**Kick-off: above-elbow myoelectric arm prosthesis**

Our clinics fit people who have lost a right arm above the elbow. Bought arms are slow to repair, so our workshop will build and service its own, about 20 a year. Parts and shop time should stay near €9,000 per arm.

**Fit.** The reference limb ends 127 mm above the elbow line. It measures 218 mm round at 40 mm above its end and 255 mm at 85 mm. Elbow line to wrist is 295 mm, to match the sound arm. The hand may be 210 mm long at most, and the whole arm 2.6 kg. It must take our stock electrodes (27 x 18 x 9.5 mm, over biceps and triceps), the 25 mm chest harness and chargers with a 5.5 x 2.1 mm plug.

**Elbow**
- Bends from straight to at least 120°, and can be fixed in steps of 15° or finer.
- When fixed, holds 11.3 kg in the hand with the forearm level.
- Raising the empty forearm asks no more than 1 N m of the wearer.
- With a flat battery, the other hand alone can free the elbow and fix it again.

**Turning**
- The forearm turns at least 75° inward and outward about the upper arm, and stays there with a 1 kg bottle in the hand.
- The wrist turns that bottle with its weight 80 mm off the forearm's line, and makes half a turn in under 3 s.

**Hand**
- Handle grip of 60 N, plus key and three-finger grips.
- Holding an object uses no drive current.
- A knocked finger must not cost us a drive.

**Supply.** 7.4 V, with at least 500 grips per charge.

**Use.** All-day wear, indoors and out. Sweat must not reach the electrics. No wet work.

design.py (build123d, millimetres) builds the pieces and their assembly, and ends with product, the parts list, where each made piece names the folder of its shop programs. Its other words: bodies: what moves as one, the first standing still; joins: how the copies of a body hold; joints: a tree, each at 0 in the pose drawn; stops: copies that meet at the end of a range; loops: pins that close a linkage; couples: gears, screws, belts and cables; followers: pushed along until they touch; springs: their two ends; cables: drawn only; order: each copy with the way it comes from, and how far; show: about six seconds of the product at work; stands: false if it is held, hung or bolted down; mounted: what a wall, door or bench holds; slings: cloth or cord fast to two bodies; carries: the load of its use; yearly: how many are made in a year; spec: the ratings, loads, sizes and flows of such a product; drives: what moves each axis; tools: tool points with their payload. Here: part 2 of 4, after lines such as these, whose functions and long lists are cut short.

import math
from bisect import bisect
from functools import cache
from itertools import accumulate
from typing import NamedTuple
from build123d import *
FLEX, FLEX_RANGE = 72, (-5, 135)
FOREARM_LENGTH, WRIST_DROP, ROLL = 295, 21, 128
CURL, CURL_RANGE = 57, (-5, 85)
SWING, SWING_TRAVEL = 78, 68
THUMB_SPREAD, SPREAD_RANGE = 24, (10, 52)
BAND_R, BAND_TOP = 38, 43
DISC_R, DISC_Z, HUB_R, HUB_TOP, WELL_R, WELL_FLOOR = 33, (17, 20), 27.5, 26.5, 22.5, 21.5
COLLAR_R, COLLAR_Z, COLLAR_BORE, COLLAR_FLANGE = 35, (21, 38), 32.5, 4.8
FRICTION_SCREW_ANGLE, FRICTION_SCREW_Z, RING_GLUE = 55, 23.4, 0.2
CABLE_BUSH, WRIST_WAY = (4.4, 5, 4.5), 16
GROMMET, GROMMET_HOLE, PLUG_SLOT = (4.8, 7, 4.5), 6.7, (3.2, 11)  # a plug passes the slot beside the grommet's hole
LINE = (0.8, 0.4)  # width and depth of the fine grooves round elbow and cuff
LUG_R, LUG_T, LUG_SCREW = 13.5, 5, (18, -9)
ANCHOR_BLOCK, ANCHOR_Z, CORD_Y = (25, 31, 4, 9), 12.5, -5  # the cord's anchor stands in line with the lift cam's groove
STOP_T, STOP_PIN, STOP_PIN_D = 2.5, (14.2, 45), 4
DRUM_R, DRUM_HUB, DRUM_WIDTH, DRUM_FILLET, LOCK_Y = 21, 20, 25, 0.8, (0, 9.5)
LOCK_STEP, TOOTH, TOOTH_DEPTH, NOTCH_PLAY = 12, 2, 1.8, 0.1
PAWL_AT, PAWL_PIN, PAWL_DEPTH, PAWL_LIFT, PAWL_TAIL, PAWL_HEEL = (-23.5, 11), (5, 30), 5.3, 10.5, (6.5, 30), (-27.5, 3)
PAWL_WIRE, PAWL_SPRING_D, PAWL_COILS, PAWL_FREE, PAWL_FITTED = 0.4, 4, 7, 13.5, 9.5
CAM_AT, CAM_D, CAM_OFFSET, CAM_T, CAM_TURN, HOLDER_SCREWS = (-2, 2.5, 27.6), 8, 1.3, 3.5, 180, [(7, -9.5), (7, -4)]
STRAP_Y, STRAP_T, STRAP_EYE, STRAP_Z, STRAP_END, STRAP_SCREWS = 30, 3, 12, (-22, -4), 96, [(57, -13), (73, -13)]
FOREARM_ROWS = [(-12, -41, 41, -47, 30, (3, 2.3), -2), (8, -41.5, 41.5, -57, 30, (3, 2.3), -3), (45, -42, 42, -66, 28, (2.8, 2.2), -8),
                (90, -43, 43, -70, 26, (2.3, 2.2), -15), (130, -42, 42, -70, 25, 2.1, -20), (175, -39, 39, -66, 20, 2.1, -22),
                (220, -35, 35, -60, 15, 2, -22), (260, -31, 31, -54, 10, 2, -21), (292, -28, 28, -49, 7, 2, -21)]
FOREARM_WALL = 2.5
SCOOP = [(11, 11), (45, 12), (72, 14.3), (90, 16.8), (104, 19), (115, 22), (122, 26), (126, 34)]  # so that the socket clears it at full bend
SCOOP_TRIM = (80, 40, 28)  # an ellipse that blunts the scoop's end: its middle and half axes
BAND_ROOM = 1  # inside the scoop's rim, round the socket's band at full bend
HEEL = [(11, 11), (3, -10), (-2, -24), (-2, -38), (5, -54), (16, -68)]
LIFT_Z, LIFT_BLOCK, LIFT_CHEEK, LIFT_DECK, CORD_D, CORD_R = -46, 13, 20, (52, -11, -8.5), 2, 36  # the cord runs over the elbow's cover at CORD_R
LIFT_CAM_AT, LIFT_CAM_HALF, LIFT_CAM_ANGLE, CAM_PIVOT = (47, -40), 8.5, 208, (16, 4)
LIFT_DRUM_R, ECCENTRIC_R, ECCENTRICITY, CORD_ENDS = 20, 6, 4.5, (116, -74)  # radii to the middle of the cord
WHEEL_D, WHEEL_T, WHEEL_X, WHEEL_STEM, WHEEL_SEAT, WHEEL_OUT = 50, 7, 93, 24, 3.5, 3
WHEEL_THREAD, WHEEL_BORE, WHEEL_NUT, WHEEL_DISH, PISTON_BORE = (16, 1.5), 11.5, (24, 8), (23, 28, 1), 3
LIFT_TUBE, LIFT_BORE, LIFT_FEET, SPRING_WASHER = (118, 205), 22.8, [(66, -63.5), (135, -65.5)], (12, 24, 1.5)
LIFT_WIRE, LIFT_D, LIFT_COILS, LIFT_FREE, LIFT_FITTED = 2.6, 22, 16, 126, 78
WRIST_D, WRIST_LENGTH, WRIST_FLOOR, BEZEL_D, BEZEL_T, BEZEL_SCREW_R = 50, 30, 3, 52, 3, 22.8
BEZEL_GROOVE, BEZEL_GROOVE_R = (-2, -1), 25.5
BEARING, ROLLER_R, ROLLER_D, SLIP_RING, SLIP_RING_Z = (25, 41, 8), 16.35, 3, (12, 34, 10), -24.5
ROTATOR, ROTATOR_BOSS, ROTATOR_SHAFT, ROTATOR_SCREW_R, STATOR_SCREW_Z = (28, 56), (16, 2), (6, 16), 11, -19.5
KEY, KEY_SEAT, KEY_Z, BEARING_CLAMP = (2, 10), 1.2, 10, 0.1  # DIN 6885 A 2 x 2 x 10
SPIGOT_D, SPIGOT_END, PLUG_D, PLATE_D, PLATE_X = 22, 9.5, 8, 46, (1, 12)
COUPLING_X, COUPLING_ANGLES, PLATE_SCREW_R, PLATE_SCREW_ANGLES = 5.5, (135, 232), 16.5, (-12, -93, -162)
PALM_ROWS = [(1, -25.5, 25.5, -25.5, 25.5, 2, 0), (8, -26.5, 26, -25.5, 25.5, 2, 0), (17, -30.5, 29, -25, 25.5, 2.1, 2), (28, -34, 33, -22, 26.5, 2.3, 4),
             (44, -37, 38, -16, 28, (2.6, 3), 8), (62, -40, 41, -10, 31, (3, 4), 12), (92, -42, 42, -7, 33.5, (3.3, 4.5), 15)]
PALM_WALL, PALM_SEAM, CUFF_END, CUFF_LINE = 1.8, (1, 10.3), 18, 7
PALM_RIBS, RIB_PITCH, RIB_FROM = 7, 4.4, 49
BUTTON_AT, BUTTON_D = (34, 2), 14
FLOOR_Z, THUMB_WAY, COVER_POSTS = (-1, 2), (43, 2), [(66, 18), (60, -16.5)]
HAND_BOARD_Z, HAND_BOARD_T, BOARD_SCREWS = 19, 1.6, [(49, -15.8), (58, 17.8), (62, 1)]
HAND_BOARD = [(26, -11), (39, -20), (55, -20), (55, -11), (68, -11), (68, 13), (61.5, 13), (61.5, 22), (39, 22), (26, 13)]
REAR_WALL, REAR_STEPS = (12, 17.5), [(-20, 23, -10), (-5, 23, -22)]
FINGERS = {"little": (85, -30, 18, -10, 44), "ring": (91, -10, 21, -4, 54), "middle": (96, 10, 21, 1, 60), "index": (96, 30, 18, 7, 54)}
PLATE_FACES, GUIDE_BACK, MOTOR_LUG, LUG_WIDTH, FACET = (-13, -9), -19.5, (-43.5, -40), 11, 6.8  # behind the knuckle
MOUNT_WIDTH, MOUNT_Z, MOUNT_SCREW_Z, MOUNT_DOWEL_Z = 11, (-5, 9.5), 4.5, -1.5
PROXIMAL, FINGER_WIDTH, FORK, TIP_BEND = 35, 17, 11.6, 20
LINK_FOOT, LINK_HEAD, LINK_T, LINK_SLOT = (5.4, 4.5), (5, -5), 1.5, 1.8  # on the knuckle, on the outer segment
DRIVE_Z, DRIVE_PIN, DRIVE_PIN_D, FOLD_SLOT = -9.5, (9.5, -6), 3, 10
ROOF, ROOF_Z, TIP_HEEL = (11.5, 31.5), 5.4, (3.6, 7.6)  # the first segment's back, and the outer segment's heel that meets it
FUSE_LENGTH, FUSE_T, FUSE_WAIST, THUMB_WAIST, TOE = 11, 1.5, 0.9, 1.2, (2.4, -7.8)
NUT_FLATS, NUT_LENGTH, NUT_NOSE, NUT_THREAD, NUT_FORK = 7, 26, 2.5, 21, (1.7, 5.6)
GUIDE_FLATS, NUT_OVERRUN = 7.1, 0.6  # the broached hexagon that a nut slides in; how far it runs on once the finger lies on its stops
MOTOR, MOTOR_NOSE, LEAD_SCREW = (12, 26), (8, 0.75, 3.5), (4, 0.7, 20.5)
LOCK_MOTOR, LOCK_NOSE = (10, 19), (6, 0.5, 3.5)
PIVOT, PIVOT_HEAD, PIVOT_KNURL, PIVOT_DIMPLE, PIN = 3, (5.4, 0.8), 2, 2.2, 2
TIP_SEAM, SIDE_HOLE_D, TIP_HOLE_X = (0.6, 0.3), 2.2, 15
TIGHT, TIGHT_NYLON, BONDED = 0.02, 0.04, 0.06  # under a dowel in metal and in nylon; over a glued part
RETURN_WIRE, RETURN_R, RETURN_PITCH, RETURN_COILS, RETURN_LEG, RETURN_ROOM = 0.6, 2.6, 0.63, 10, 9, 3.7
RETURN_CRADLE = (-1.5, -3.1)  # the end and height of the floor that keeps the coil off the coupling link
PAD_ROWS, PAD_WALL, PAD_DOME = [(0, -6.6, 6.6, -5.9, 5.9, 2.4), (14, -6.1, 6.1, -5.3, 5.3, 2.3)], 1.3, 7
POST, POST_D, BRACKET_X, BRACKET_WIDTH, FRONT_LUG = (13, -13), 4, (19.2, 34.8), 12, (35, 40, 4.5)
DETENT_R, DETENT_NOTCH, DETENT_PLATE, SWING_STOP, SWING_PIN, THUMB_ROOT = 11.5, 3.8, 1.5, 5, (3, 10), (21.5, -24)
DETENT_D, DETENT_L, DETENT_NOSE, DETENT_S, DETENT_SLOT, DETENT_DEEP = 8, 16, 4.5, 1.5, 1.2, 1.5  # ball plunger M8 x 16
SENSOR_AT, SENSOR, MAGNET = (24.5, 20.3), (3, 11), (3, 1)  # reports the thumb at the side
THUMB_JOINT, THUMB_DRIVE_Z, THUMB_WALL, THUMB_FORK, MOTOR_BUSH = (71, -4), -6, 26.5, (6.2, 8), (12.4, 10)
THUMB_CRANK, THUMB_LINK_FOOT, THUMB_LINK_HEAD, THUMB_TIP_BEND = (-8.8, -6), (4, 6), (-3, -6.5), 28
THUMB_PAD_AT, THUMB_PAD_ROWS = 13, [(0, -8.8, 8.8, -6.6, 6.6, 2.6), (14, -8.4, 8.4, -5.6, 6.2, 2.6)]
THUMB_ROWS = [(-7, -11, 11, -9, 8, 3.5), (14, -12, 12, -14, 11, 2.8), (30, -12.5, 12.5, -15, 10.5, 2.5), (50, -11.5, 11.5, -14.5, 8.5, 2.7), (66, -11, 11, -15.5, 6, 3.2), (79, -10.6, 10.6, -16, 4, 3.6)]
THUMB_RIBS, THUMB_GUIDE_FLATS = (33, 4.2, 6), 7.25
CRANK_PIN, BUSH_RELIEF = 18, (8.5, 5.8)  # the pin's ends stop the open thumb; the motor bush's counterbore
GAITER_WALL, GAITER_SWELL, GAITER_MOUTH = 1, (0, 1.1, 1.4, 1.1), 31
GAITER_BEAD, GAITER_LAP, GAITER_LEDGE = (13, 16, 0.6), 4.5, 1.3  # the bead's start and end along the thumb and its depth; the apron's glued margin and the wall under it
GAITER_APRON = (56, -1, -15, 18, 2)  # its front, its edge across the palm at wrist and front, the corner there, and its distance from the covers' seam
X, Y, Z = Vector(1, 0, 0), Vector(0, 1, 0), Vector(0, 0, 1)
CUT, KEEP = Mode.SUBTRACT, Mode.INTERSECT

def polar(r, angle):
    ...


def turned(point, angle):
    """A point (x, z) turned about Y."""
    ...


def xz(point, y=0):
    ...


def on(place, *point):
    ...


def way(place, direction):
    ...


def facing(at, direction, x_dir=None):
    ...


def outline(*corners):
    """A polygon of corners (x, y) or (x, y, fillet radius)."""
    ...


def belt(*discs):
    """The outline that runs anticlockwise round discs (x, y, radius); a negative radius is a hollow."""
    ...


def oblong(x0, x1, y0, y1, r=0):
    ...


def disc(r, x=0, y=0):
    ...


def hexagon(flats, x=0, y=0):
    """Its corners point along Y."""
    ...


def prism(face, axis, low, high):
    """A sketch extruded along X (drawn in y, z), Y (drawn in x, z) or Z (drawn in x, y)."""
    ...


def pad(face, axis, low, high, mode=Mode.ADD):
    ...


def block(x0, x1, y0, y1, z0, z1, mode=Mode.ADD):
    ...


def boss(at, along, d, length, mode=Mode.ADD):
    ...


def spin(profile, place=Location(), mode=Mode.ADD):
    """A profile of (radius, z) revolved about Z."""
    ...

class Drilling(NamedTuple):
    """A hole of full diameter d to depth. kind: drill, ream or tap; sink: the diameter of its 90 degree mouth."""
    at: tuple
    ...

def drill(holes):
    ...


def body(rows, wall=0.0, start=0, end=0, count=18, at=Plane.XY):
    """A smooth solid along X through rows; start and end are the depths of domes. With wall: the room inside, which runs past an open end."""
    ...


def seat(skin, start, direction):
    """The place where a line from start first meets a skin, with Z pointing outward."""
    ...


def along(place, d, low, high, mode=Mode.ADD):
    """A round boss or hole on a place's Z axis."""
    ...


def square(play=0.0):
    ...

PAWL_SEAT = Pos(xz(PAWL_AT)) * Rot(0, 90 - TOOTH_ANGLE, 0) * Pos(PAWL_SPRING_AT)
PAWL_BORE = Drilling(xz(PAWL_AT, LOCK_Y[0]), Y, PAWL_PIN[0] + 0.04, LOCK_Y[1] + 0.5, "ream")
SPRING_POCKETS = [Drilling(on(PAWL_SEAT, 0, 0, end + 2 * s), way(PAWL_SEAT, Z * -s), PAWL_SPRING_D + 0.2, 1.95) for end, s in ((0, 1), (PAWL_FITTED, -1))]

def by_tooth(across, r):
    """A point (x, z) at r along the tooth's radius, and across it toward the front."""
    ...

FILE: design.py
def make_lock_pawl():
    """Its square tooth holds the drum both ways; the cam lifts it by the tail, or the release lever by the heel."""
    half, tip, under = TOOTH / 2, DRUM_R - TOOTH_DEPTH, DRUM_R + 1.1
    (tail_y, tail_top), tail_x, back = PAWL_TAIL, CAM_AT[0] + CAM_OFFSET - CAM_D / 2, under + PAWL_DEPTH
    with BuildPart() as part:
        with BuildSketch(Plane.XZ.offset(-LOCK_Y[0])):
            add(outline(PAWL_AT, by_tooth(-14, 16.3), (*by_tooth(-5, under), 6), (*by_tooth(-half, under), 1.05), (*by_tooth(-half, tip), 0.3), (*by_tooth(half, tip), 0.3),
                        (*by_tooth(half, under), 1.05), by_tooth(4.5, under), (*by_tooth(4.5, back), 1.5), (*by_tooth(-5.5, back), 6), (*by_tooth(-12, 23.6), 3), by_tooth(-16, 23.6)))
            add(belt((*PAWL_AT, 4.5), (PAWL_HEEL[0] + 2, PAWL_HEEL[1] - 1, 2)))
        extrude(amount=LOCK_Y[0] - LOCK_Y[1])
        pad(outline(by_tooth(2.5, under), by_tooth(4.5, under), (tail_x, 22.3), (tail_x, tail_top, 0.5), (tail_x - 2.5, tail_top, 1), (*by_tooth(2, back), 1.5), by_tooth(0.8, back)), "Y", tail_y, LOCK_Y[1])
        drill([PAWL_BORE, SPRING_POCKETS[0]])
    return part.part


def make_pawl_spring():
    return tube(PAWL_SPRING_D - 2 * PAWL_WIRE, PAWL_SPRING_D, 0, PAWL_FITTED)


def make_stop_plate():
    """Its notch ends the elbow's swing on a pin in the frame; X runs along the forearm."""
    r, angle = STOP_PIN
    beside = math.degrees(math.asin(STOP_PIN_D / 2 / r))
    ends = [angle + 90 - flex + s * beside for flex, s in zip(FLEX_RANGE, (1, -1))]
    with BuildPart() as part:
        with BuildSketch():
            Circle(r + STOP_PIN_D / 2 + 0.4)
            add(outline((0, 0), *(polar(30, ends[1] + (ends[0] - ends[1]) * k / 3) for k in range(4))), mode=CUT)
            Circle(r - STOP_PIN_D / 2 - 0.4)
            add(square(0.08), mode=CUT)
        extrude(amount=STOP_T)
    return part.part


def coil(wire, r, pitch, turns, legs):
    """A right-hand coil about Z with two straight legs; it starts at (r, 0, 0)."""
    helix = Edge.make_helix(pitch, pitch * turns, r)
    with BuildPart() as part:
        with BuildSketch(Plane(helix @ 0, z_dir=helix % 0)):
            Circle(wire / 2)
        sweep(path=helix, is_frenet=True)
        ends = part.faces().filter_by(GeomType.PLANE).sort_by(Axis.Z)
        for face, direction, length in zip((ends[0], ends[-1]), (-Y, Vector(polar(1, 90 + 360 * turns))), legs):
            extrude(face, length, dir=direction)
    return part.part


HOLDER_THREAD = Drilling(CAM_AT, Y, LOCK_NOSE[0], LOCK_NOSE[2] + 1, "tap", fine=LOCK_NOSE[1])
HOLDER_HOLES = [Drilling((x, y, WELL_FLOOR), Z, 2.7, 3) for x, y in HOLDER_SCREWS]


def make_lock_holder():
    """Carries the lock motor; its arm seats the pawl's spring, and its ledge stops the cam."""
    (x, y, z), foot, front = CAM_AT, WELL_FLOOR + 2.5, CAM_AT[1] + LOCK_NOSE[2]
    head = [tuple(on(PAWL_SEAT, across, 0, PAWL_FITTED + up))[::2] for across, up in ((3.1, 2.4), (-3.1, 2.4), (-3.1, -1.2), (3.1, -1.2))]
    with BuildPart() as part:
        pad(outline((x - 2.5, WELL_FLOOR), (10.5, WELL_FLOOR), (10.5, foot), (x + 3, z + 6.7, 4), *head, (x - 5.2, z + 3.5, 2.1), (x - 5.2, z - 2.5, 3)), "Y", y, front)
        pad(outline(*head), "Y", LOCK_Y[0], y)
        block(3.5, 10.5, HOLDER_SCREWS[0][1] - 3.5, y, WELL_FLOOR, foot)
        block(x - 2.2, x + 2.2, front, front + CAM_T, WELL_FLOOR, z - CAM_D / 2 - 0.3)
        drill([HOLDER_THREAD, *HOLDER_HOLES, SPRING_POCKETS[1]])
    return part.part


def flatted(d, over_flat):
    return disc(d / 2).cut(oblong(over_flat - d / 2, d, -d, d)).face()


def make_lock_cam():
    """Rests against the holder's ledge just past each dead centre, so it stays without power."""
    with BuildPart() as part:
        pad(disc(CAM_D / 2, CAM_OFFSET), "Z", 0, CAM_T)
        pad(flatted(3.2, 2.7), "Z", 0, CAM_T, CUT)
    return part.part


STRAP_HOLES = [*(Drilling((x, z, STRAP_T), -Z, 4.3, STRAP_T) for x, z in STRAP_SCREWS), Drilling((*LUG_SCREW, STRAP_T), -Z, 2.5, STRAP_T + 1, "tap")]


def make_strap():
    low, high = STRAP_Z
    with BuildPart() as part:
        pad(belt((0, 0, STRAP_EYE), (22, low + 14, 14), (STRAP_END - 3, low + 3, 3), (STRAP_END - 3, high - 3, 3), (29, high + 10, -10)), "Z", 0, STRAP_T)
        pad(square(), "Z", 0, STRAP_T, CUT)
        drill(STRAP_HOLES)
    return part.part


def make_lug():
    """Caps the strap's eye; X points to its screw."""
    reach = math.hypot(*LUG_SCREW)
    with BuildPart() as part:
        pad(belt((0, 0, LUG_R), (reach, 0, 5)), "Z", 0, LUG_T)
        fillet(part.faces().sort_by(Axis.Z)[-1].edges(), 2.5)
        skirt = disc(LUG_R).cut(disc(STRAP_EYE + 0.3), oblong(-4, 20, -20, 20)).face()
        pad(skirt, "Z", 0.2 - STRAP_T, 0)
        boss((0, 0, 0), Z, 16, 3.6, CUT)
        boss((reach, 0, 0), Z, 2.8, LUG_T, CUT)
        boss((reach, 0, 2), Z, 5.2, LUG_T, CUT)
    return part.part


# ---- Forearm
RAIL_Y = STRAP_Y + STRAP_T + 0.1


@cache
def forearm_skin(wall=0.0):
    return body(FOREARM_ROWS, wall, count=20)


def make_forearm_shell():
    end, (low, high) = FOREARM_LENGTH - BEZEL_T, STRAP_Z
    rim = Face(Wire([Edge.make_spline([Vector(p) for p in SCOOP]), Edge.make_spline([Vector(p) for p in HEEL]),
                     *Wire.make_polygon([SCOOP[-1], (SCOOP[-1][0], 60), (-40, 60), (-40, -80), (HEEL[-1][0], -80), HEEL[-1]], close=False).edges()]))
    # Rails for the straps, feet of the lift aid and the wrist ring's seat
    rail = outline((30, low - 8), (STRAP_END, low - 8), (STRAP_END, high + 8), (40, high + 8), (40, high), (30, high - 5))
    inside = [*(prism(rail, "Y", s * (STRAP_Y + 0.4), s * 50).cut(prism(oblong(0, 120, low - 0.3, high + 0.3), "Y", 0, s * RAIL_Y)) for s in (1, -1)),
              *(prism(disc(6.5, x), "Z", -80, z) for x, z in LIFT_FEET),
              prism(oblong(-50, 50, -70, 30), "X", end - WRIST_LENGTH + 6, end + 5)]
    with BuildPart() as part:
        add(forearm_skin())
        add(forearm_skin(FOREARM_WALL).cut(*inside), mode=CUT)
        pad(rim, "Y", -60, 60, CUT)
        pad(Pos(SCOOP_TRIM[0], 0) * Face(Wire([Edge.make_ellipse(*SCOOP_TRIM[1:])])), "Z", 0, 40, CUT)
        along(Rot(0, FLEX_RANGE[1] - 90, 0), 2 * (BAND_R + BAND_ROOM), COLLAR_Z[0] - BAND_ROOM, BAND_TOP, CUT)
        boss((end + 1, 0, -WRIST_DROP), -X, WRIST_D + 2 * RING_GLUE, WRIST_LENGTH, CUT)
        boss((FOREARM_LENGTH + STATOR_SCREW_Z, 0, -WRIST_DROP), Y, 3, 40, CUT)  # a key reaches the slip ring's set screw from the inner side
        pad(oblong(WHEEL_X - 3, LIFT_TUBE[0] + 3, -20.5, 20.5, 4), "Z", -80, LIFT_Z, CUT)  # the hand wheel stands out here
        dish = Face(Wire([Edge.make_ellipse(*WHEEL_DISH[:2], Plane(((WHEEL_X + LIFT_TUBE[0]) / 2, 0, 0)))]))
        add(prism(dish, "Z", -80, LIFT_Z).cut(forearm_skin(WHEEL_DISH[2])), mode=CUT)
        for x, z in LIFT_FEET:
            boss((x, 0, z), -Z, 4.5, 9, CUT)
            boss((x, 0, z - FOREARM_WALL), -Z, 8.4, 20, CUT)
        for at in STRAP_SCREWS:  # the tie screws go in from the inner side
            boss(xz(at, RAIL_Y), Y, 7.6, 20, CUT)
            boss(xz(at, -RAIL_Y), -Y, 5, 6.5, CUT)
    return part.part


LIFT_CAM_R, ECCENTRIC_HALF = LIFT_DRUM_R + CORD_D / 2, CORD_D / 2 + 0.5
DRUM_GROOVE = (CORD_Y - CORD_D, CORD_Y + CORD_D)
CHEEK_HOLE = Drilling(xz(LIFT_CAM_AT, -LIFT_CHEEK), Y, CAM_PIVOT[1], 2 * LIFT_CHEEK + 0.5, "ream")
LIFT_CAM_HOLES = [Drilling((0, s * LIFT_CAM_HALF, 0), Y * -s, CAM_PIVOT[1] + 0.12, 5, "ream") for s in (1, -1)]


def round_eccentric(angle):
    x, z = polar(ECCENTRIC_R, angle)
    return ECCENTRICITY + x, z


def make_lift_cam():
    """The elbow's cord winds on the drum, the spring's on the eccentric, which stands near dead centre when the arm is straight.

    At 30, 90 and 135 degrees it helps with 1.1, 3.0 and 1.8 N m, where forearm and hand ask 1.25, 2.95 and 2.3. The wheel sets 2.8 to 4.1 at the right angle.
    """
    drum_end, eccentric_end = CORD_ENDS
    with BuildPart() as part:
        pad(disc(LIFT_CAM_R), "Y", -LIFT_CAM_HALF, -ECCENTRIC_HALF)
        pad(disc(LIFT_CAM_R + 1).cut(disc(LIFT_DRUM_R - CORD_D / 2)).face(), "Y", *DRUM_GROOVE, CUT)
        pad(disc(ECCENTRIC_R - CORD_D / 2, ECCENTRICITY), "Y", -ECCENTRIC_HALF, ECCENTRIC_HALF)
        pad(belt((0, 0, 5), (ECCENTRICITY, 0, ECCENTRIC_R + CORD_D / 2)), "Y", ECCENTRIC_HALF, LIFT_CAM_HALF)
        for knot, leaving, far in ((polar(LIFT_DRUM_R - 6, drum_end), xz(polar(1, drum_end)), 6), (round_eccentric(eccentric_end), Y, 3.6)):
            boss(xz(knot, -LIFT_CAM_HALF), Y, 5.5, 5.5, CUT)
            boss(xz(knot, CORD_Y), leaving, CORD_D + 0.4, far, CUT)
        drill(LIFT_CAM_HOLES)
    return part.part


def make_lift_housing():
    """Carries cam, hand wheel and spring; its deck spaces the two straps and is the floor of the scoop."""
    (start, end), (front, under, top), nut_back = LIFT_TUBE, LIFT_DECK, WHEEL_X - WHEEL_NUT[1]
    stem, seat_half = WHEEL_THREAD[0] / 2 + 0.3, WHEEL_NUT[0] / 2 + 0.2
    with BuildPart() as part:
        pad(outline((front, -STRAP_Y), (WHEEL_X, -STRAP_Y, 20), (start + 6, -6, 4), (start + 6, 6, 4), (WHEEL_X, STRAP_Y, 20), (front, STRAP_Y)), "Z", under, top)
        pad(belt((*LIFT_CAM_AT, 7), (LIFT_FEET[0][0] - 5, LIFT_Z - 11, 0), (WHEEL_X, LIFT_Z - 11, 0), (WHEEL_X, under, 0), (front + 1, under, 0)), "Y", -LIFT_BLOCK, LIFT_BLOCK)
        pad(oblong(62, WHEEL_X - 4, LIFT_Z + 12, under - 1, 3), "Y", -20, 20, CUT)
        pad(oblong(-seat_half - 3, seat_half + 3, LIFT_Z - 11, LIFT_Z + 17, 3), "X", nut_back - 5, WHEEL_X)
        boss(xz(LIFT_CAM_AT, -LIFT_CHEEK), Y, 12, 2 * LIFT_CHEEK)
        for at in LIFT_FEET:
            boss(xz(at), Z, 11, 9)
        pad(belt((*LIFT_CAM_AT, LIFT_CAM_R + 0.8), (front + 10, under - 1, 1), (front, under - 1, 1)), "Y", -LIFT_CAM_HALF - 0.4, LIFT_CAM_HALF + 0.4, CUT)
        pad(outline((start, under), (start, LIFT_Z), (start + 26, LIFT_Z), (start + 5, under)), "Y", -2, 2)
        boss((start, 0, LIFT_Z), X, LIFT_BORE + 3.2, end - start)
        for at in STRAP_SCREWS:
            boss(xz(at, -STRAP_Y), Y, 8.6, 2 * STRAP_Y)
            boss(xz(at, -STRAP_Y), Y, 4.5, 2 * STRAP_Y, CUT)
        for at in LIFT_FEET:
            boss(xz(at), Z, 5, 7, CUT)
        boss((start, 0, LIFT_Z), X, LIFT_BORE, end - start, CUT)
        pad(oblong(end - 38, end - 12, LIFT_Z - 4, LIFT_Z + 4, 3.9), "Y", -20, 20, CUT)
        # The wheel is set in from below with its nut on, ISO 4035 M16 x 1.5
        boss((WHEEL_X, 0, LIFT_Z), -X, 2 * stem, WHEEL_STEM + 7, CUT)
        block(WHEEL_X + WHEEL_OUT - WHEEL_STEM - 0.3, nut_back, 0.1 - stem, stem - 0.1, LIFT_Z - 12, LIFT_Z, CUT)
        pad(hexagon(2 * seat_half, 0, LIFT_Z), "X", nut_back, WHEEL_X, CUT)
        block(nut_back, WHEEL_X, -seat_half, seat_half, LIFT_Z - 12, LIFT_Z, CUT)
        drill([CHEEK_HOLE])
    return part.part


STEM_R, WASHER_SEAT_R = WHEEL_THREAD[0] / 2, SPRING_WASHER[1] / 2 + 0.2
WHEEL_PROFILE = [(WHEEL_BORE / 2, 0.6 - WHEEL_STEM), (WHEEL_BORE / 2 + 0.6, -WHEEL_STEM), (STEM_R - 1, -WHEEL_STEM), (STEM_R, 1 - WHEEL_STEM), (STEM_R, -2.5), (STEM_R - 1, -2.5), (STEM_R - 1, 0),
                 (WHEEL_D / 2 - 0.8, 0), (WHEEL_D / 2, 0.8), (WHEEL_D / 2, WHEEL_T - 0.8), (WHEEL_D / 2 - 0.8, WHEEL_T), (WASHER_SEAT_R, WHEEL_T), (WASHER_SEAT_R, WHEEL_T - WHEEL_SEAT),
                 (WHEEL_BORE / 2, WHEEL_T - WHEEL_SEAT)]
PISTON_R = LIFT_D / 2 - LIFT_WIRE - 0.4
PISTON_PROFILE = [(PISTON_BORE / 2, -5), (PISTON_R - 0.6, -5), (PISTON_R, -4.4), (PISTON_R, 0), (LIFT_BORE / 2 - 0.3, 0), (LIFT_BORE / 2 - 0.3, 4.5), (LIFT_BORE / 2 - 0.8, 5), (PISTON_BORE / 2, 5)]


def revolved(profile, holes=()):
    with BuildPart() as part:
        spin(profile)
        drill(holes)
    return part.part


def make_hand_wheel():
    """The spring's cord swings 3.9 off the axis at most, and its bore leaves it 4.75: it touches nothing between cam and piston."""
    return revolved(WHEEL_PROFILE)


def make_lift_piston():
    return revolved(PISTON_PROFILE)


def make_lift_spring():
    return tube(LIFT_D - 2 * LIFT_WIRE, LIFT_D, 0, LIFT_FITTED)


# ---- Wrist; Z runs toward the hand, from the wrist face
WRIST_BACK, BEARING_Z = -BEZEL_T - WRIST_LENGTH, -BEZEL_T - BEARING[2]
ROTATOR_PILOT, BEARING_SEAT, RING_FACE = ROTATOR_BOSS[0] / 2 + 0.05, BEARING[1] / 2, -BEZEL_T - BEARING_CLAMP  # the bezel bears on the bearing's outer ring
WRIST_PROFILE = [(ROTATOR_PILOT, WRIST_BACK), (WRIST_D / 2 - 1, WRIST_BACK), (WRIST_D / 2, WRIST_BACK + 1), (WRIST_D / 2, RING_FACE), (BEARING_SEAT + 0.3, RING_FACE), (BEARING_SEAT, RING_FACE - 0.3),
                 (BEARING_SEAT, BEARING_Z), (SLIP_RING[1] / 2 + 0.1, BEARING_Z), (SLIP_RING[1] / 2 + 0.1, WRIST_BACK + WRIST_FLOOR), (ROTATOR_PILOT, WRIST_BACK + WRIST_FLOOR)]
BEZEL_SCREWS = [polar(BEZEL_SCREW_R, 22.5 + 45 * k) for k in range(8)]
ROTATOR_SCREWS = [polar(ROTATOR_SCREW_R, 45 + 90 * k) for k in range(4)]
WRIST_HOLES = [*(Drilling((x, y, RING_FACE), -Z, 2, 4.7, "tap") for x, y in BEZEL_SCREWS),
               *(Drilling((x, y, WRIST_BACK), Z, 3.2, WRIST_FLOOR + 0.5) for x, y in ROTATOR_SCREWS), Drilling((0, WRIST_WAY, WRIST_BACK), Z, CABLE_BUSH[1] + 0.1, CABLE_BUSH[2] + 0.1),
               Drilling((WRIST_D / 2, 0, STATOR_SCREW_Z), -X, 3, 9, "tap")]
BEZEL_PROFILE = [(ROLLER_R + 0.35, -BEZEL_T), (BEZEL_D / 2, -BEZEL_T), (BEZEL_D / 2, -0.3), (BEZEL_D / 2 - 0.3, 0), (ROLLER_R + 0.35, 0)]
BEZEL_HOLES = [Drilling((x, y, 0), -Z, 2.2, BEZEL_T, sink=4.5) for x, y in BEZEL_SCREWS]
SPINDLE_BACK, CIRCLIP_Z, JOURNAL_R = WRIST_BACK + WRIST_FLOOR + 0.5, BEARING_Z - 1.3, (BEARING[0] + TIGHT) / 2
KEY_FLOOR, KEYWAY_R, PLUG_DEPTH = ROTATOR_SHAFT[0] / 2 - KEY_SEAT, ROTATOR_SHAFT[0] / 2 + 1, 16
SPINDLE_PROFILE = [(0, SPINDLE_BACK), (SLIP_RING[0] / 2 - 0.4, SPINDLE_BACK), (SLIP_RING[0] / 2, SPINDLE_BACK + 0.4), (SLIP_RING[0] / 2, CIRCLIP_Z - 2.2), (12.2, CIRCLIP_Z - 2.2), (JOURNAL_R, CIRCLIP_Z - 1.9),
                   (JOURNAL_R, CIRCLIP_Z), (11.95, CIRCLIP_Z), (11.95, BEARING_Z), (JOURNAL_R, BEARING_Z), (JOURNAL_R, -BEZEL_T), (14.2, -BEZEL_T), (14.2, PLATE_X[0]),
                   (SPIGOT_D / 2 - 0.03, PLATE_X[0]), (SPIGOT_D / 2 - 0.03, SPIGOT_END - 0.8), (SPIGOT_D / 2 - 0.83, SPIGOT_END), (0, SPIGOT_END)]
SPINDLE_BORES = [Drilling((0, 0, SPINDLE_BACK), Z, ROTATOR_SHAFT[0] + 0.03, SPIGOT_END - PLUG_DEPTH - SPINDLE_BACK, "ream"), Drilling((0, 0, SPIGOT_END), -Z, PLUG_D + 0.1, PLUG_DEPTH)]
SPINDLE_WAY = Drilling((0, 10.3, CIRCLIP_Z - 3.7), (0, *polar(1, 135)), 3.6, 13.5)
SPINDLE_HOLES = [*(Drilling((*polar(SPIGOT_D / 2, a), COUPLING_X), -Vector(polar(1, a)), 3, 8, "tap") for a in COUPLING_ANGLES), SPINDLE_WAY]


def make_wrist_ring():
    return revolved(WRIST_PROFILE, WRIST_HOLES)


def make_bezel():
    with BuildPart() as part:
        spin(BEZEL_PROFILE)
        pad(disc(BEZEL_D).cut(disc(BEZEL_GROOVE_R)).face(), "Z", *BEZEL_GROOVE, CUT)
        drill(BEZEL_HOLES)
    return part.part


def make_wrist_spindle():
    with BuildPart() as part:
        spin(SPINDLE_PROFILE)
        drill(SPINDLE_BORES + SPINDLE_HOLES)
        block(0, KEYWAY_R, -KEY[0] / 2, KEY[0] / 2, SPINDLE_BACK, SPIGOT_END, CUT)
    return part.part


PLATE_PROFILE = [(PLUG_D / 2 + 0.05, PLATE_X[1]), (PLUG_D / 2 + 0.05, SPIGOT_END + 0.5), (SPIGOT_D / 2, SPIGOT_END + 0.5), (SPIGOT_D / 2, PLATE_X[0] + 0.5), (SPIGOT_D / 2 + 0.5, PLATE_X[0]),
                 (PLATE_D / 2 - 0.5, PLATE_X[0]), (PLATE_D / 2, PLATE_X[0] + 0.5), (PLATE_D / 2, PLATE_X[1] - 0.5), (PLATE_D / 2 - 0.5, PLATE_X[1])]
PLATE_SCREWS = [polar(PLATE_SCREW_R, a) for a in PLATE_SCREW_ANGLES]
PLATE_HOLES = [*(Drilling((x, y, PLATE_X[0]), Z, 3.4, 11.5, sink=6.75) for x, y in PLATE_SCREWS), Drilling((*POST, PLATE_X[0]), Z, POST_D + 0.2, 11.5),
               *(Drilling((*polar(PLATE_D / 2, a), COUPLING_X), -Vector(polar(1, a)), 3.1, 12.5, sink=6.75) for a in COUPLING_ANGLES)]


def make_wrist_plate():
    return revolved(PLATE_PROFILE, PLATE_HOLES)


# ---- Linkages
def crossing(a, ra, b, rb, side):
    """Where two circles cross."""
    d = math.dist(a, b)
    run = (ra * ra - rb * rb + d * d) / (2 * d)
    rise, (u, v) = side * math.sqrt(ra * ra - run * run), ((b[0] - a[0]) / d, (b[1] - a[1]) / d)
    return a[0] + u * run - v * rise, a[1] + v * run + u * rise


def slope(a, b):
    """The turn about Y that lays X along a to b."""
    return -math.degrees(math.atan2(b[1] - a[1], b[0] - a[0]))


def spanning(a, b, y):
    """The place of a flat link from a to b, cut in XY, whose face lies at y."""
    return Pos(xz(a, y)) * Rot(0, slope(a, b), 0) * Rot(90, 0, 0)


def nut_pin(crank, z, side):
    return crank[0] + side * math.sqrt(FUSE_LENGTH ** 2 - (crank[1] - z) ** 2), z


COUPLING_LENGTH = round(math.dist(turned(LINK_FOOT, -CURL_RANGE[0]), (PROXIMAL + LINK_HEAD[0], LINK_HEAD[1])), 1)
MIDDLE_AT = turned((PROXIMAL, 0), CURL)
HEAD_AT = crossing(LINK_FOOT, COUPLING_LENGTH, MIDDLE_AT, math.hypot(*LINK_HEAD), -1)
OUTER_ANGLE = (slope(MIDDLE_AT, HEAD_AT) - slope((0, 0), LINK_HEAD)) % 360
DRIVE_AT = turned(DRIVE_PIN, CURL)
NUT_AT = nut_pin(DRIVE_AT, DRIVE_Z, -1)
NUT_STOP = nut_pin(turned(DRIVE_PIN, CURL_RANGE[0]), DRIVE_Z, -1)[0] + NUT_NOSE + NUT_OVERRUN
KNUCKLES = {name: Pos(x, y, z) * Rot(0, 0, fan) for name, (x, y, z, fan, _) in FINGERS.items()}

THUMB_CRANK_AT, THUMB_FOOT_AT = turned(THUMB_CRANK, -THUMB_SPREAD), turned(THUMB_LINK_FOOT, -THUMB_SPREAD)
THUMB_NUT_AT = nut_pin(THUMB_CRANK_AT, THUMB_DRIVE_Z, 1)
THUMB_HEAD_AT = tuple(a + b for a, b in zip(THUMB_JOINT, turned(THUMB_LINK_HEAD, -THUMB_TIP_BEND)))
THUMB_LINK_LENGTH = math.dist(THUMB_FOOT_AT, THUMB_HEAD_AT)
SWUNG, MID_SWING = (Pos(0, *POST) * Rot(angle, 0, 0) for angle in (SWING, SWING - SWING_TRAVEL / 2))
SPREAD = Pos(xz(THUMB_ROOT)) * Rot(0, THUMB_SPREAD, 0)

# ---- Palm
def facets(x, beyond, r=4):
    """The stepped line at x from each knuckle, from the little finger to the index, as corners."""
    last = 2 * len(KNUCKLES) - 1
    spots = [(place, s) for place in KNUCKLES.values() for s in (-1, 1)]
    return [(*tuple(on(place, x, s * (beyond if k in (0, last) else FACET), 0))[:2], 0 if k in (0, last) else r) for k, (place, s) in enumerate(spots)]


def round_post(r, angle):
    """A point (y, z) at r from the thumb's post, angle from the palm's normal toward the thumb's side."""
    return POST[0] + r * math.sin(math.radians(angle)), POST[1] - r * math.cos(math.radians(angle))


SWING_ENDS = (SWING, SWING - SWING_TRAVEL)
STOP_OFFSET = BRACKET_WIDTH / 2 + SWING_PIN[0] / 2
SWING_STOPS = [round_post(math.hypot(SWING_STOP, STOP_OFFSET), a + s * math.degrees(math.atan2(STOP_OFFSET, SWING_STOP))) for a, s in zip(SWING_ENDS, (1, -1))]
CHASSIS_FLOOR_HOLES = [*(Drilling((x, y, FLOOR_Z[1]), -Z, 2.8, 3.5) for x, y in COVER_POSTS), Drilling((*THUMB_WAY, FLOOR_Z[1]), -Z, GROMMET_HOLE, 3.5),
                       Drilling((*SENSOR_AT, FLOOR_Z[1]), -Z, SENSOR[0] + 0.1, 3.5)]
BOARD_POST_HOLES = [Drilling((x, y, FLOOR_Z[0]), Z, 2, 4, "tap") for x, y in BOARD_SCREWS]
CHASSIS_FAN_HOLES = [hole for place in KNUCKLES.values() for hole in (
                     Drilling(on(place, MOTOR_LUG[0], 0, DRIVE_Z), way(place, X), MOTOR_NOSE[0], MOTOR_NOSE[2] + 1.5, "tap", fine=MOTOR_NOSE[1]),
                     Drilling(on(place, PLATE_FACES[0], 0, DRIVE_Z), way(place, -X), NUT_FLATS, 7, sink=GUIDE_FLATS + 0.7),
                     Drilling(on(place, PLATE_FACES[0], 0, MOUNT_SCREW_Z), way(place, -X), 3.2, 7),
                     Drilling(on(place, PLATE_FACES[0], 0, MOUNT_DOWEL_Z), way(place, -X), PIN + 0.03, 3.5, "ream"))]
CHASSIS_REAR_HOLES = [*(Drilling((REAR_WALL[0], y, z), X, 3, 8, "tap") for y, z in PLATE_SCREWS), Drilling((REAR_WALL[0], *POST), X, POST_D - TIGHT, FRONT_LUG[1] - REAR_WALL[0] + 0.5, "ream")]
SWING_STOP_HOLES = [Drilling((REAR_WALL[0], y, z), X, SWING_PIN[0] - TIGHT, 7.5, "ream") for y, z in SWING_STOPS]
CHASSIS_SLOT = [THUMB_WAY, (THUMB_WAY[0] + PLUG_SLOT[1] / 2, THUMB_WAY[1] - 1)]
COAX_NOTCH, GUIDE_SPAN = (REAR_WALL[0] - 6, 25, -5, 5, 4), (GUIDE_BACK - 1, PLATE_FACES[0] + 1)


def make_hand_chassis():
    (x0, x1), (y0, y1, _) = REAR_WALL, REAR_STEPS[0]
    front, back = facets(PLATE_FACES[0], 5.5), facets(GUIDE_BACK, 5.5)
    with BuildPart() as part:
        pad(outline((x0, y0), (x1 + 1, y0, 6), (42, -29, 8), back[0], *front, back[-1], (52, 31.5, 8), (x1 + 1, y1, 6), (x0, y1)), "Z", *FLOOR_Z)
        top = max(f[2] for f in FINGERS.values()) + MOUNT_SCREW_Z + 3
        pad(outline(*front, *back[::-1]), "Z", FLOOR_Z[1], top)
        for name in ("index", "little"):
            block(50, 99, math.copysign(21, FINGERS[name][1]), math.copysign(50, FINGERS[name][1]), FINGERS[name][2] + MOUNT_SCREW_Z + 3, 40, CUT)
        for name, place in KNUCKLES.items():
            add(place * prism(oblong(*MOTOR_LUG, -LUG_WIDTH / 2, LUG_WIDTH / 2), "Z", FLOOR_Z[1] - FINGERS[name][2], DRIVE_Z + LUG_WIDTH / 2))
        for low, high, z in REAR_STEPS:
            block(x0, x1, low, high, z, FLOOR_Z[0])
        lug0, lug1, half = FRONT_LUG
        block(lug0, lug1, POST[0] - half, POST[0] + half, POST[1] - half, FLOOR_Z[0])
        pad(oblong(*COAX_NOTCH), "Z", COAX_NOTCH[2], FLOOR_Z[1], CUT)
        pad(belt(*((x, y, PLUG_SLOT[0] / 2) for x, y in CHASSIS_SLOT)), "Z", *FLOOR_Z, CUT)
        for place in KNUCKLES.values():
            add(place * prism(hexagon(GUIDE_FLATS, 0, DRIVE_Z), "X", *GUIDE_SPAN), mode=CUT)
        drill(CHASSIS_FLOOR_HOLES + BOARD_POST_HOLES + CHASSIS_FAN_HOLES + CHASSIS_REAR_HOLES + SWING_STOP_HOLES)
    return part.part


def make_detent_plate():
    """Lies on the rear wall over post and stop pins. Its hardened notches hold the thumb in each place with 0.9 N m, or 1.3 with friction."""
    (side, opposed), (first, second), eye = SWING_ENDS, SWING_STOPS, SWING_PIN[0] / 2 + 1.6
    with BuildPart() as part:
        with BuildSketch():
            add(belt((*second, eye), *((*round_post(DETENT_R, a), 3) for a in (opposed - 14, (side + opposed) / 2, side + 10)), (*first, eye), (*POST, 4.5)))
            for a in SWING_ENDS:
                add(belt(*((*round_post(r, a), DETENT_NOTCH / 2) for r in (DETENT_R - 0.6, DETENT_R + 8))), mode=CUT)
            for at, d in ((POST, POST_D), (first, SWING_PIN[0]), (second, SWING_PIN[0])):
                add(disc(d / 2 + 0.1, *at), mode=CUT)
        extrude(amount=DETENT_PLATE)
    return part.part


KNUCKLE_ARCH = [(42.5, 10.5), (42.5, 29.5, 12), (0, 35.5, 130), (-42.5, 29.5, 12), (-42.5, 10.5), (-37, 10.5), (-35, 12.8, 3.2), (-23, 12.8, 3), (-17, 15.8, 4), (17, 15.8, 4), (23, 12.8, 3), (35, 12.8, 3.2), (37, 10.5)]
KNUCKLE_HOLES = [Drilling(on(place, PLATE_FACES[1], 0, z), way(place, -X), d, 4.5, kind)
                 for place in KNUCKLES.values() for z, d, kind in ((MOUNT_SCREW_Z, 3.2, "drill"), (MOUNT_DOWEL_Z, PIN + 0.03, "ream"))]


def knuckle_plan():
    return outline(*facets(PLATE_FACES[1], 18), *facets(PLATE_FACES[0], 18)[::-1])


def make_knuckle_block():
    with BuildPart() as part:
        pad(knuckle_plan(), "Z", 0, 40)
        pad(outline(*KNUCKLE_ARCH), "X", 60, 100, KEEP)
        drill(KNUCKLE_HOLES)
    return part.part


@cache
def palm_skin(wall=0.0):
    return body(PALM_ROWS, wall, count=16)


def above_seam(gap):
    z, rise = PALM_SEAM[0] + gap, math.tan(math.radians(PALM_SEAM[1]))
    return prism(outline((-10, z - 10 * rise), (110, z + 110 * rise), (110, 50), (-10, 50)), "Y", -60, 60)


def behind_knuckles():
    line = facets(PLATE_FACES[0] - 0.3, 24)
    return prism(outline(*line, (-5, line[-1][1]), (-5, line[0][1])), "Z", -40, 45)


COUPLING_SEATS = [facing((COUPLING_X, *polar(PLATE_D / 2, a)), (0, *polar(1, a))) for a in COUPLING_ANGLES]


@cache
def button_seat():
    return seat(palm_skin(), (*BUTTON_AT, 60), -Z) * Pos(0, 0, -1.1)


def make_back_cover():
    with BuildPart() as part:
        posts = [prism(disc(3.3, x, y), "Z", FLOOR_Z[1], 45) for x, y in COVER_POSTS]
        add(palm_skin().cut(palm_skin(PALM_WALL).cut(*posts)) & above_seam(0.2))
        add(behind_knuckles(), mode=KEEP)
        block(-1, CUFF_END + 0.2, -50, 50, -50, 50, CUT)
        for x, y in COVER_POSTS:
            boss((x, y, FLOOR_Z[1]), Z, 6.4, 14)
            boss((x, y, FLOOR_Z[1]), Z, 3.5, 7, CUT)
        along(button_seat(), BUTTON_D + 2.5, -1.3, -0.5)
        along(button_seat(), BUTTON_D + 0.5, 0, 3, CUT)
        along(button_seat(), 3, -3, 1, CUT)
    return part.part


def make_cuff():
    with BuildPart() as part:
        add(palm_skin().cut(palm_skin(PALM_WALL).cut(prism(oblong(-50, 50, -50, 50), "X", -5, PLATE_X[1] - 1))) & above_seam(0.2))
        boss((0, 0, 0), X, PLATE_D + 0.1, PLATE_X[1] + 0.3, CUT)
        block(CUFF_END - 0.2, 120, -50, 50, -50, 50, CUT)
        add(prism(oblong(-50, 50, -50, 50), "X", CUFF_LINE, CUFF_LINE + LINE[0]).cut(palm_skin(LINE[1])), mode=CUT)
        along(COUPLING_SEATS[0], 7, -1, 6, CUT)
    return part.part


def round_gaiter(grow):
    """All that lies over the gaiter's apron, and grow beyond its edge."""
    front, near, far, r, margin = GAITER_APRON
    plan = outline((-5, near - grow), (front + grow, far - grow, r + grow), (front + grow, 55), (-5, 55))
    return prism(plan, "Z", -40, 30).cut(above_seam(min(grow - margin, -1)))


def make_palm_cover():
    """The gaiter's apron lies flush in a rebate. The opening reaches far round the index side, so that the folds sink into it when the thumb closes there."""
    ledge = round_gaiter(2).cut(palm_skin(GAITER_WALL + GAITER_LEDGE))
    with BuildPart() as part:
        posts = [prism(disc(4, x, y), "Z", -30, FLOOR_Z[0]) for x, y in COVER_POSTS]
        add(palm_skin().cut(palm_skin(PALM_WALL).cut(*posts, ledge)).cut(above_seam(-0.2)))
        add(behind_knuckles(), mode=KEEP)
        grooves = [prism(oblong(x := RIB_FROM + k * RIB_PITCH, x + 1.4, -40, 4), "Y", -50, 50).cut(palm_skin(0.7)) for k in range(PALM_RIBS)]
        add(grooves, mode=CUT)
        add(round_gaiter(0).cut(palm_skin(GAITER_WALL)), mode=CUT)
        add(round_gaiter(-GAITER_LAP) & prism(oblong(REAR_WALL[0] - 2, 70, 1, 60, 5), "Z", -41, 31), mode=CUT)
        for x, y in COVER_POSTS:
            boss((x, y, FLOOR_Z[0]), -Z, 2.8, 4, CUT)
            boss((x, y, FLOOR_Z[0] - 3), -Z, 5.2, 20, CUT)
        along(COUPLING_SEATS[1], 7, -1, 6, CUT)
    return part.part


def make_hand_board():
    with BuildPart() as part:
        pad(outline(*((x, y, 1) for x, y in HAND_BOARD)), "Z", 0, HAND_BOARD_T)
        for x, y in BOARD_SCREWS:
            boss((x, y, 0), Z, 2.2, HAND_BOARD_T, CUT)
    return part.part


# ---- Fingers; X runs to the tip, Z to the back of the hand
MOUNT_PIN_HOLES = [Drilling((0, MOUNT_WIDTH / 2, 0), -Y, PIVOT + 0.07, MOUNT_WIDTH + 0.5, "ream"), Drilling(xz(LINK_FOOT, MOUNT_WIDTH / 2), -Y, PIN - TIGHT, MOUNT_WIDTH + 0.5, "ream")]
MOUNT_BASE_HOLES = [Drilling((PLATE_FACES[1], 0, MOUNT_SCREW_Z), X, 3, 6.3, "tap"), Drilling((PLATE_FACES[1], 0, MOUNT_DOWEL_Z), X, PIN - TIGHT, 3, "ream")]
MOUNT_SLOT_FLOOR, MOUNT_EYE, MOUNT_BROW = 0.5, 3.3, (8, 1)
BROW_X = turned(LINK_FOOT, -CURL_RANGE[0])[0] + MOUNT_EYE  # the mount's stop face, along the open finger


def make_knuckle_mount():
    """The open finger lies on its brow; its toe stops the drive nut a little later."""
    (low, high), (width, toe), (brow, r) = MOUNT_Z, TOE, MOUNT_BROW
    with BuildPart() as part:
        pad(belt((PLATE_FACES[1], low, 0), (NUT_STOP - 1.55, low - 1.55, -1.55), (NUT_STOP, toe, 0), (NUT_STOP + width - 1, toe + 1, 1), (*LINK_FOOT, MOUNT_EYE),
                 (*turned((BROW_X - r, brow), CURL_RANGE[0]), r), (PLATE_FACES[1], high, 0)), "Y", -MOUNT_WIDTH / 2, MOUNT_WIDTH / 2)
        block(MOUNT_SLOT_FLOOR, 12, -LINK_SLOT / 2, LINK_SLOT / 2, -9, 12, CUT)
        drill(MOUNT_PIN_HOLES + MOUNT_BASE_HOLES)
    return part.part


PROXIMAL_HOLES = [Drilling((x, FINGER_WIDTH / 2 - 0.6, 0), -Y, PIVOT, FINGER_WIDTH, "ream") for x in (0, PROXIMAL)]


def make_proximal():
    """The drive pin pulls at the near end of its slot, and runs along it when a knock folds the finger.

    Open, its back is a strut between the mount's brow and the outer segment's heel, and the pin is slack: 60 N on the pad pass the overload link by.
    """
    w, (near, z), far = FINGER_WIDTH / 2, DRIVE_PIN, DRIVE_PIN[0] + FOLD_SLOT
    rows = [(-7, -w, w, -11.5, 9, (4, 8), 0), (9, -w, w, -11.5, 9, (3, 8), 0), (21, -w + 0.2, w - 0.2, -11, 8, (2.8, 7), 0), (33, -w, w, -8, 8, (3.5, 4), 0), (42, -w, w, -8, 8, (4, 4), 0)]
    with BuildPart() as part:
        add(body(rows, count=8))
        pad(belt((0, 0, 6), (near, z, 4), (far + 0.5, z + 0.2, 3.8), (PROXIMAL, 0, 5.5), (26, 7, 2.5), (14, 7.5, 2.5)), "Y", -w - 1, w + 1, KEEP)
        pad(outline((-8, -12), (45, -12), (45, 12), (ROOF[1], 12), (ROOF[1], ROOF_Z), (BROW_X, ROOF_Z), (BROW_X, 12), (-8, 12)).cut(oblong(far + 3.5, far + 6.5, -13, -7)).face(),
            "Y", -FORK / 2, FORK / 2, CUT)
        block(0, ROOF[0], -LINK_SLOT / 2 - 0.2, LINK_SLOT / 2 + 0.2, 0, ROOF_Z + 1.5, CUT)
        block(24.5, 28.5, -FORK / 2, -1.3, RETURN_R + RETURN_WIRE / 2, ROOF_Z)  # the return spring's ledge
        pad(belt((near + 0.15, z, DRIVE_PIN_D / 2 + 0.15), (far - 0.15, z, DRIVE_PIN_D / 2 + 0.15)), "Y", -w - 1, w + 1, CUT)
        for hole in PROXIMAL_HOLES:
            boss(hole.at, Y, PIVOT_HEAD[0] + 0.4, 2, CUT)
        drill(PROXIMAL_HOLES)
    return part.part


def pad_seat(length):
    """The shoulder on which an outer segment's rubber cap sits."""
    return Pos(0.55 * length, 0, -0.3) * Rot(0, TIP_BEND, 0) * Pos(0.45 * length - PAD_ROWS[-1][0], 0, 0)


def pad_skin(rows, wall=0.0):
    return body(rows, wall, end=PAD_DOME, count=12)


def rubber_cap(rows):
    with BuildPart() as part:
        add(pad_skin(rows))
        add(pad_skin(rows, PAD_WALL), mode=CUT)
    return part.part


DISTAL_HOLES = [Drilling((0, FORK / 2, 0), -Y, PIVOT + 0.1, FORK, "ream"), Drilling(xz(LINK_HEAD, FORK / 2), -Y, PIN - TIGHT_NYLON, FORK, "ream")]


def distal(length):
    w, knee, heel = FORK / 2 - 0.3, 0.55 * length, ROOF[1] - PROXIMAL
    drop = 0.45 * length * math.tan(math.radians(TIP_BEND))
    rows = [(2, -w + 0.3, w - 0.3, -5, 5, 3), (8, -w, w, -6.5, 6.5, 3), (15, -7.3, 7.3, -7.5, 7, 2.6), (knee - 3, -7, 7, -6.5, 6.5, 2.5), (knee + 3, -7, 7, -8, 5.5, 2.5),
            (length, -6, 6, -5.8 - drop, 5.2 - drop, 2.3)]
    with BuildPart() as part:
        add(body(rows, count=20))
        add(prism(oblong(12, length, -TIP_SEAM[0] / 2, TIP_SEAM[0] / 2), "Z", -2, 9).cut(body(rows, TIP_SEAM[1], count=20)), mode=CUT)
        for x in (TIP_HOLE_X, knee):
            boss((x, 5.5, 0), Y, SIDE_HOLE_D, 3, CUT)
        add(pad_seat(length) * prism(oblong(-12, 12, -12, 12), "X", 0, 25), mode=CUT)
        add(pad_seat(length) * pad_skin(PAD_ROWS, PAD_WALL))
        pad(belt((0, 0, 5.3), (*LINK_HEAD, 3), (8, 0, 4)), "Y", -w, w)
        pad(outline((heel, 0), (12, 0), (12, TIP_HEEL[0]), (3, TIP_HEEL[1], 8), (heel, TIP_HEEL[1], 0.4)), "Y", -w, w)
        block(-6, 3.2, -RETURN_ROOM, RETURN_ROOM, RETURN_CRADLE[1], TIP_HEEL[0], CUT)
        block(-6, RETURN_CRADLE[0], -RETURN_ROOM, RETURN_ROOM, -9, 0, CUT)
        block(RETURN_CRADLE[0], 8.5, -LINK_SLOT / 2 - 0.1, LINK_SLOT / 2 + 0.1, -10, -1.5, CUT)
        block(0, RETURN_LEG + 1, RETURN_ROOM - 1.3, RETURN_ROOM, RETURN_R - 1, RETURN_R + RETURN_WIRE / 2, CUT)
        drill(DISTAL_HOLES)
    return part.part


def make_fingertip():
    return distal(FINGERS["index"][4])


def make_long_fingertip():
    return distal(FINGERS["middle"][4])


def make_short_fingertip():
    return distal(FINGERS["little"][4])


def make_finger_pad():
    return rubber_cap(PAD_ROWS)


def link_holes(length, thickness, pins=(PIN + 0.05, PIN + 0.05)):
    return [Drilling((x, 0, thickness), -Z, d, thickness + 0.5, "ream", d + 0.25) for x, d in zip((0, length), pins)]


def flat_link(shape, thickness, holes):
    with BuildPart() as part:
        pad(shape, "Z", 0, thickness)
        drill(holes)
    return part.part


COUPLING_HOLES = link_holes(COUPLING_LENGTH, LINK_T)
FUSE_HOLES = link_holes(FUSE_LENGTH, FUSE_T, (PIN + 0.05, DRIVE_PIN_D - TIGHT))
THUMB_DRIVE_HOLES = link_holes(FUSE_LENGTH, FUSE_T, (PIN + 0.05, PIN + 0.1))  # it rocks 5.7 degrees, the nut in its printed guide 3.8
THUMB_LINK_HOLES = link_holes(THUMB_LINK_LENGTH, LINK_T)


def make_coupling_link():
    """Hollowed where it passes the knuckle's pin and the return spring."""
    end = COUPLING_LENGTH
    return flat_link(belt((0, 0, 2.4), (6.5, -5.9, -5), (end - 8, 3.6, 6), (end, 0, 2.4), (end - 6.5, 4.3, -4), (7, -4.1, 6)), LINK_T, COUPLING_HOLES)


def make_overload_link():
    """A full grip pulls its waist with 85 MPa. It parts at about 570 N, five times that, before the finger's cheeks (720 N) or the drive's thrust bearing (700 N) give."""
    hollow = FUSE_WAIST / 2 + 3
    return flat_link(belt((0, 0, 2.4), (5, -hollow, -3), (FUSE_LENGTH, 0, 2.8), (5, hollow, -3)), FUSE_T, FUSE_HOLES)


NUT_BACK, NUT_FACE_R, NUT_CHAMFER = NUT_NOSE - NUT_LENGTH, NUT_FLATS / 2 - 0.4, 1.2
NUT_PROFILE = [(0, NUT_BACK), (NUT_FACE_R, NUT_BACK), (NUT_FACE_R + NUT_CHAMFER, NUT_BACK + NUT_CHAMFER), (NUT_FACE_R + NUT_CHAMFER, NUT_NOSE - NUT_CHAMFER), (NUT_FACE_R, NUT_NOSE), (0, NUT_NOSE)]
NUT_BORE = Drilling((0, 0, NUT_BACK), Z, LEAD_SCREW[0], NUT_THREAD, "tap")
NUT_HOLE = Drilling((0, NUT_FLATS / 2, 0), -Y, PIN - TIGHT, NUT_FLATS + 0.5, "ream", PIN - TIGHT)


def make_drive_nut():
    """From hexagon bar. Its greased guide takes the screw's torque after 1.5 degrees, before the link's pins have used up their 3.5, so the link is never twisted."""
    with BuildPart() as part:
        with BuildSketch(Plane.XY.offset(NUT_BACK)):
            RegularPolygon(NUT_FLATS / 2, 6, major_radius=False)
        extrude(amount=NUT_LENGTH)
        spin(NUT_PROFILE, mode=KEEP)
        block(-NUT_FLATS, NUT_FLATS, -NUT_FORK[0] / 2, NUT_FORK[0] / 2, NUT_NOSE - NUT_FORK[1], NUT_NOSE, CUT)
        drill([NUT_BORE, NUT_HOLE])
    return part.part


def pivot_profile(length, d=PIVOT):
    """A headed pin; the knurl under its head keeps it in the nylon."""
    r, head, high = (d + TIGHT_NYLON) / 2, d + PIVOT_HEAD[0] - PIVOT, PIVOT_HEAD[1]
    return [(0, -length), (r - 0.3, -length), (r, 0.5 - length), (r, 0), (head / 2, 0), (head / 2, high), (0, high)]


FINGER_PIVOT, THUMB_PIVOT = FINGER_WIDTH - 0.8, 20.5


def dimpled_pivot(length):
    r, high = PIVOT_DIMPLE / 2, PIVOT_HEAD[1]
    return revolved([*pivot_profile(length)[:-1], (r, high), (0, high - r)])


def make_finger_pivot():
    return dimpled_pivot(FINGER_PIVOT)


def make_thumb_pivot():
    return dimpled_pivot(THUMB_PIVOT)


def make_cam_pivot():
    return revolved(pivot_profile(*CAM_PIVOT))


RETURN_TURNS = RETURN_COILS + (OUTER_ANGLE - CURL) / 360


def make_return_spring():
    """Holds the open finger on its stops with 17 N mm at the knuckle, where its weight asks 10.5 at most; closed, the wire bears 1200 MPa."""
    return coil(RETURN_WIRE, RETURN_R, RETURN_PITCH, RETURN_TURNS, (RETURN_LEG, RETURN_LEG))


# ---- Thumb; X runs to the tip, Z toward the palm
def on_root(point):
    return THUMB_ROOT[0] + point[0], THUMB_ROOT[1] + point[1]


BRACKET_FORK, BRACKET_FORK_Z = 7.6, -20.5
BRACKET_PIN_HOLES = [Drilling(xz(at, BRACKET_WIDTH / 2), -Y, d, BRACKET_WIDTH + 0.5, "ream")
                     for at, d in ((THUMB_ROOT, PIVOT + 0.07), (on_root(THUMB_CRANK), PIN - TIGHT), (on_root(THUMB_LINK_FOOT), PIN - TIGHT))]
BRACKET_POST_HOLES = [Drilling((BRACKET_X[0], 0, 0), X, POST_D + 0.05, 16, "ream"), Drilling((BRACKET_X[1], 0, -DETENT_R), -X, DETENT_D, 18.5, "tap", DETENT_D)]
MAGNET_HOLE = Drilling((SENSOR_AT[0], BRACKET_WIDTH / 2, -6.5), -Y, MAGNET[0] + 0.1, MAGNET[1])


def make_thumb_bracket():
    x0, x1 = BRACKET_X
    with BuildPart() as part:
        pad(belt((x1, 4, 0), (x0, 4, 0), (x0 - 4, -17, -4), (*on_root(THUMB_CRANK), 3.2), (*THUMB_ROOT, 4.5), (x1 - 1, -16, 1)), "Y", -BRACKET_WIDTH / 2, BRACKET_WIDTH / 2)
        block(0, 40, -BRACKET_FORK / 2, BRACKET_FORK / 2, -40, BRACKET_FORK_Z, CUT)
        drill([*BRACKET_PIN_HOLES, *BRACKET_POST_HOLES, MAGNET_HOLE])
    return part.part


@cache
def thumb_skin(wall=0.0):
    return body(THUMB_ROWS, wall, count=10)


def thumb_band(start, end):
    return prism(oblong(-20, 20, -20, 20), "X", start, end)


def gaiter_groove():
    start, end, depth = GAITER_BEAD
    return thumb_band(start, end).cut(thumb_skin(depth))


THUMB_HOLES = [Drilling(xz(at, THUMB_PIVOT / 2), -Y, PIVOT, THUMB_PIVOT + 2, "ream") for at in ((0, 0), THUMB_JOINT)]
BUSH_THREAD = Drilling((0, 0, 0), Z, MOTOR_NOSE[0], MOTOR_NOSE[2] + 1.2, "tap", MOTOR_NOSE[0], MOTOR_NOSE[1])


def make_motor_bush():
    """The drive nut's tail runs into its counterbore."""
    (d, length), (wide, deep), core = MOTOR_BUSH, BUSH_RELIEF, BUSH_THREAD.core / 2
    floor = length - deep
    return revolved([(core, 0), (d / 2, 0), (d / 2, length), (wide / 2, length), (wide / 2, floor), (core, floor - 0.6 * (wide / 2 - core))], [BUSH_THREAD])


def make_thumb_body():
    """Its heels lie on the ends of the crank pin when it is open, or when its link has folded."""
    (inner, outer), end, (x, z) = THUMB_FORK, THUMB_JOINT[0], turned(THUMB_CRANK, -SPREAD_RANGE[1])
    heel = outline((x, -4), (x, z - 2.2, 0.5), (x + 5, z - 2.2, 4), (12, z + 1), (12, -4)).cut(disc(PIN / 2, x, z)).face()
    with BuildPart() as part:
        add(thumb_skin().cut(gaiter_groove()))
        pad(belt((0, 0, 5.5), (16, -12, 5), (end - 6, -15, 2), (end - 1, -11.5, 3), (*THUMB_JOINT, 5.5), (end - 14, 6, 4), (16, 8, 5), (0, 7, 3.5)), "Y", -15, 15, KEEP)
        block(-9, 16, -inner, inner, -20, 20, CUT)
        pad(outline((end - 7.2, -20), (90, -20), (90, 20), (end - 11, 20), (end - 7.2, 0)), "Y", -inner, inner, CUT)
        way_for_link = belt((THUMB_FOOT_AT[0] - 4, THUMB_FOOT_AT[1] + 1, 4), (THUMB_HEAD_AT[0] + 4, THUMB_HEAD_AT[1] - 0.5, 3.6))
        add(prism(way_for_link, "Y", inner - 0.5, outer).cut(*(prism(disc(2.7, *at), "Y", inner, outer) for at in ((0, 0), THUMB_JOINT))), mode=CUT)
        pad(hexagon(THUMB_GUIDE_FLATS, 0, THUMB_DRIVE_Z), "X", 0, THUMB_WALL, CUT)
        for side in (1, -1):
            pad(heel, "Y", side * inner, side * CRANK_PIN / 2)
        boss((THUMB_WALL, 0, THUMB_DRIVE_Z), X, MOTOR_BUSH[0] + 0.35, 39.5, CUT)
        pad(oblong(-5, 3, 1.5, 4, 1), "X", 0, end, CUT)  # the motor's lead and its plug
        boss(xz(THUMB_FOOT_AT, inner), Y, PIN + 0.6, 9, CUT)
        first, pitch, count = THUMB_RIBS
        for side in (1, -1):
            for k in range(count):
                boss((first + k * pitch, side * (13.1 - 0.2 * k), -15), Z, 3, 25, CUT)
        for hole in THUMB_HOLES:
            boss(hole.at, Y, PIVOT_HEAD[0] + 0.4, 3, CUT)
        drill(THUMB_HOLES)
    return part.part


TIP_HOLES = [Drilling((0, 6, 0), -Y, PIVOT + 0.1, 12.5, "ream"), Drilling(xz(THUMB_LINK_HEAD, 6), -Y, PIN - TIGHT_NYLON, 12.5, "ream")]
TIP_PAD = Pos(THUMB_PAD_AT, 0, 0)
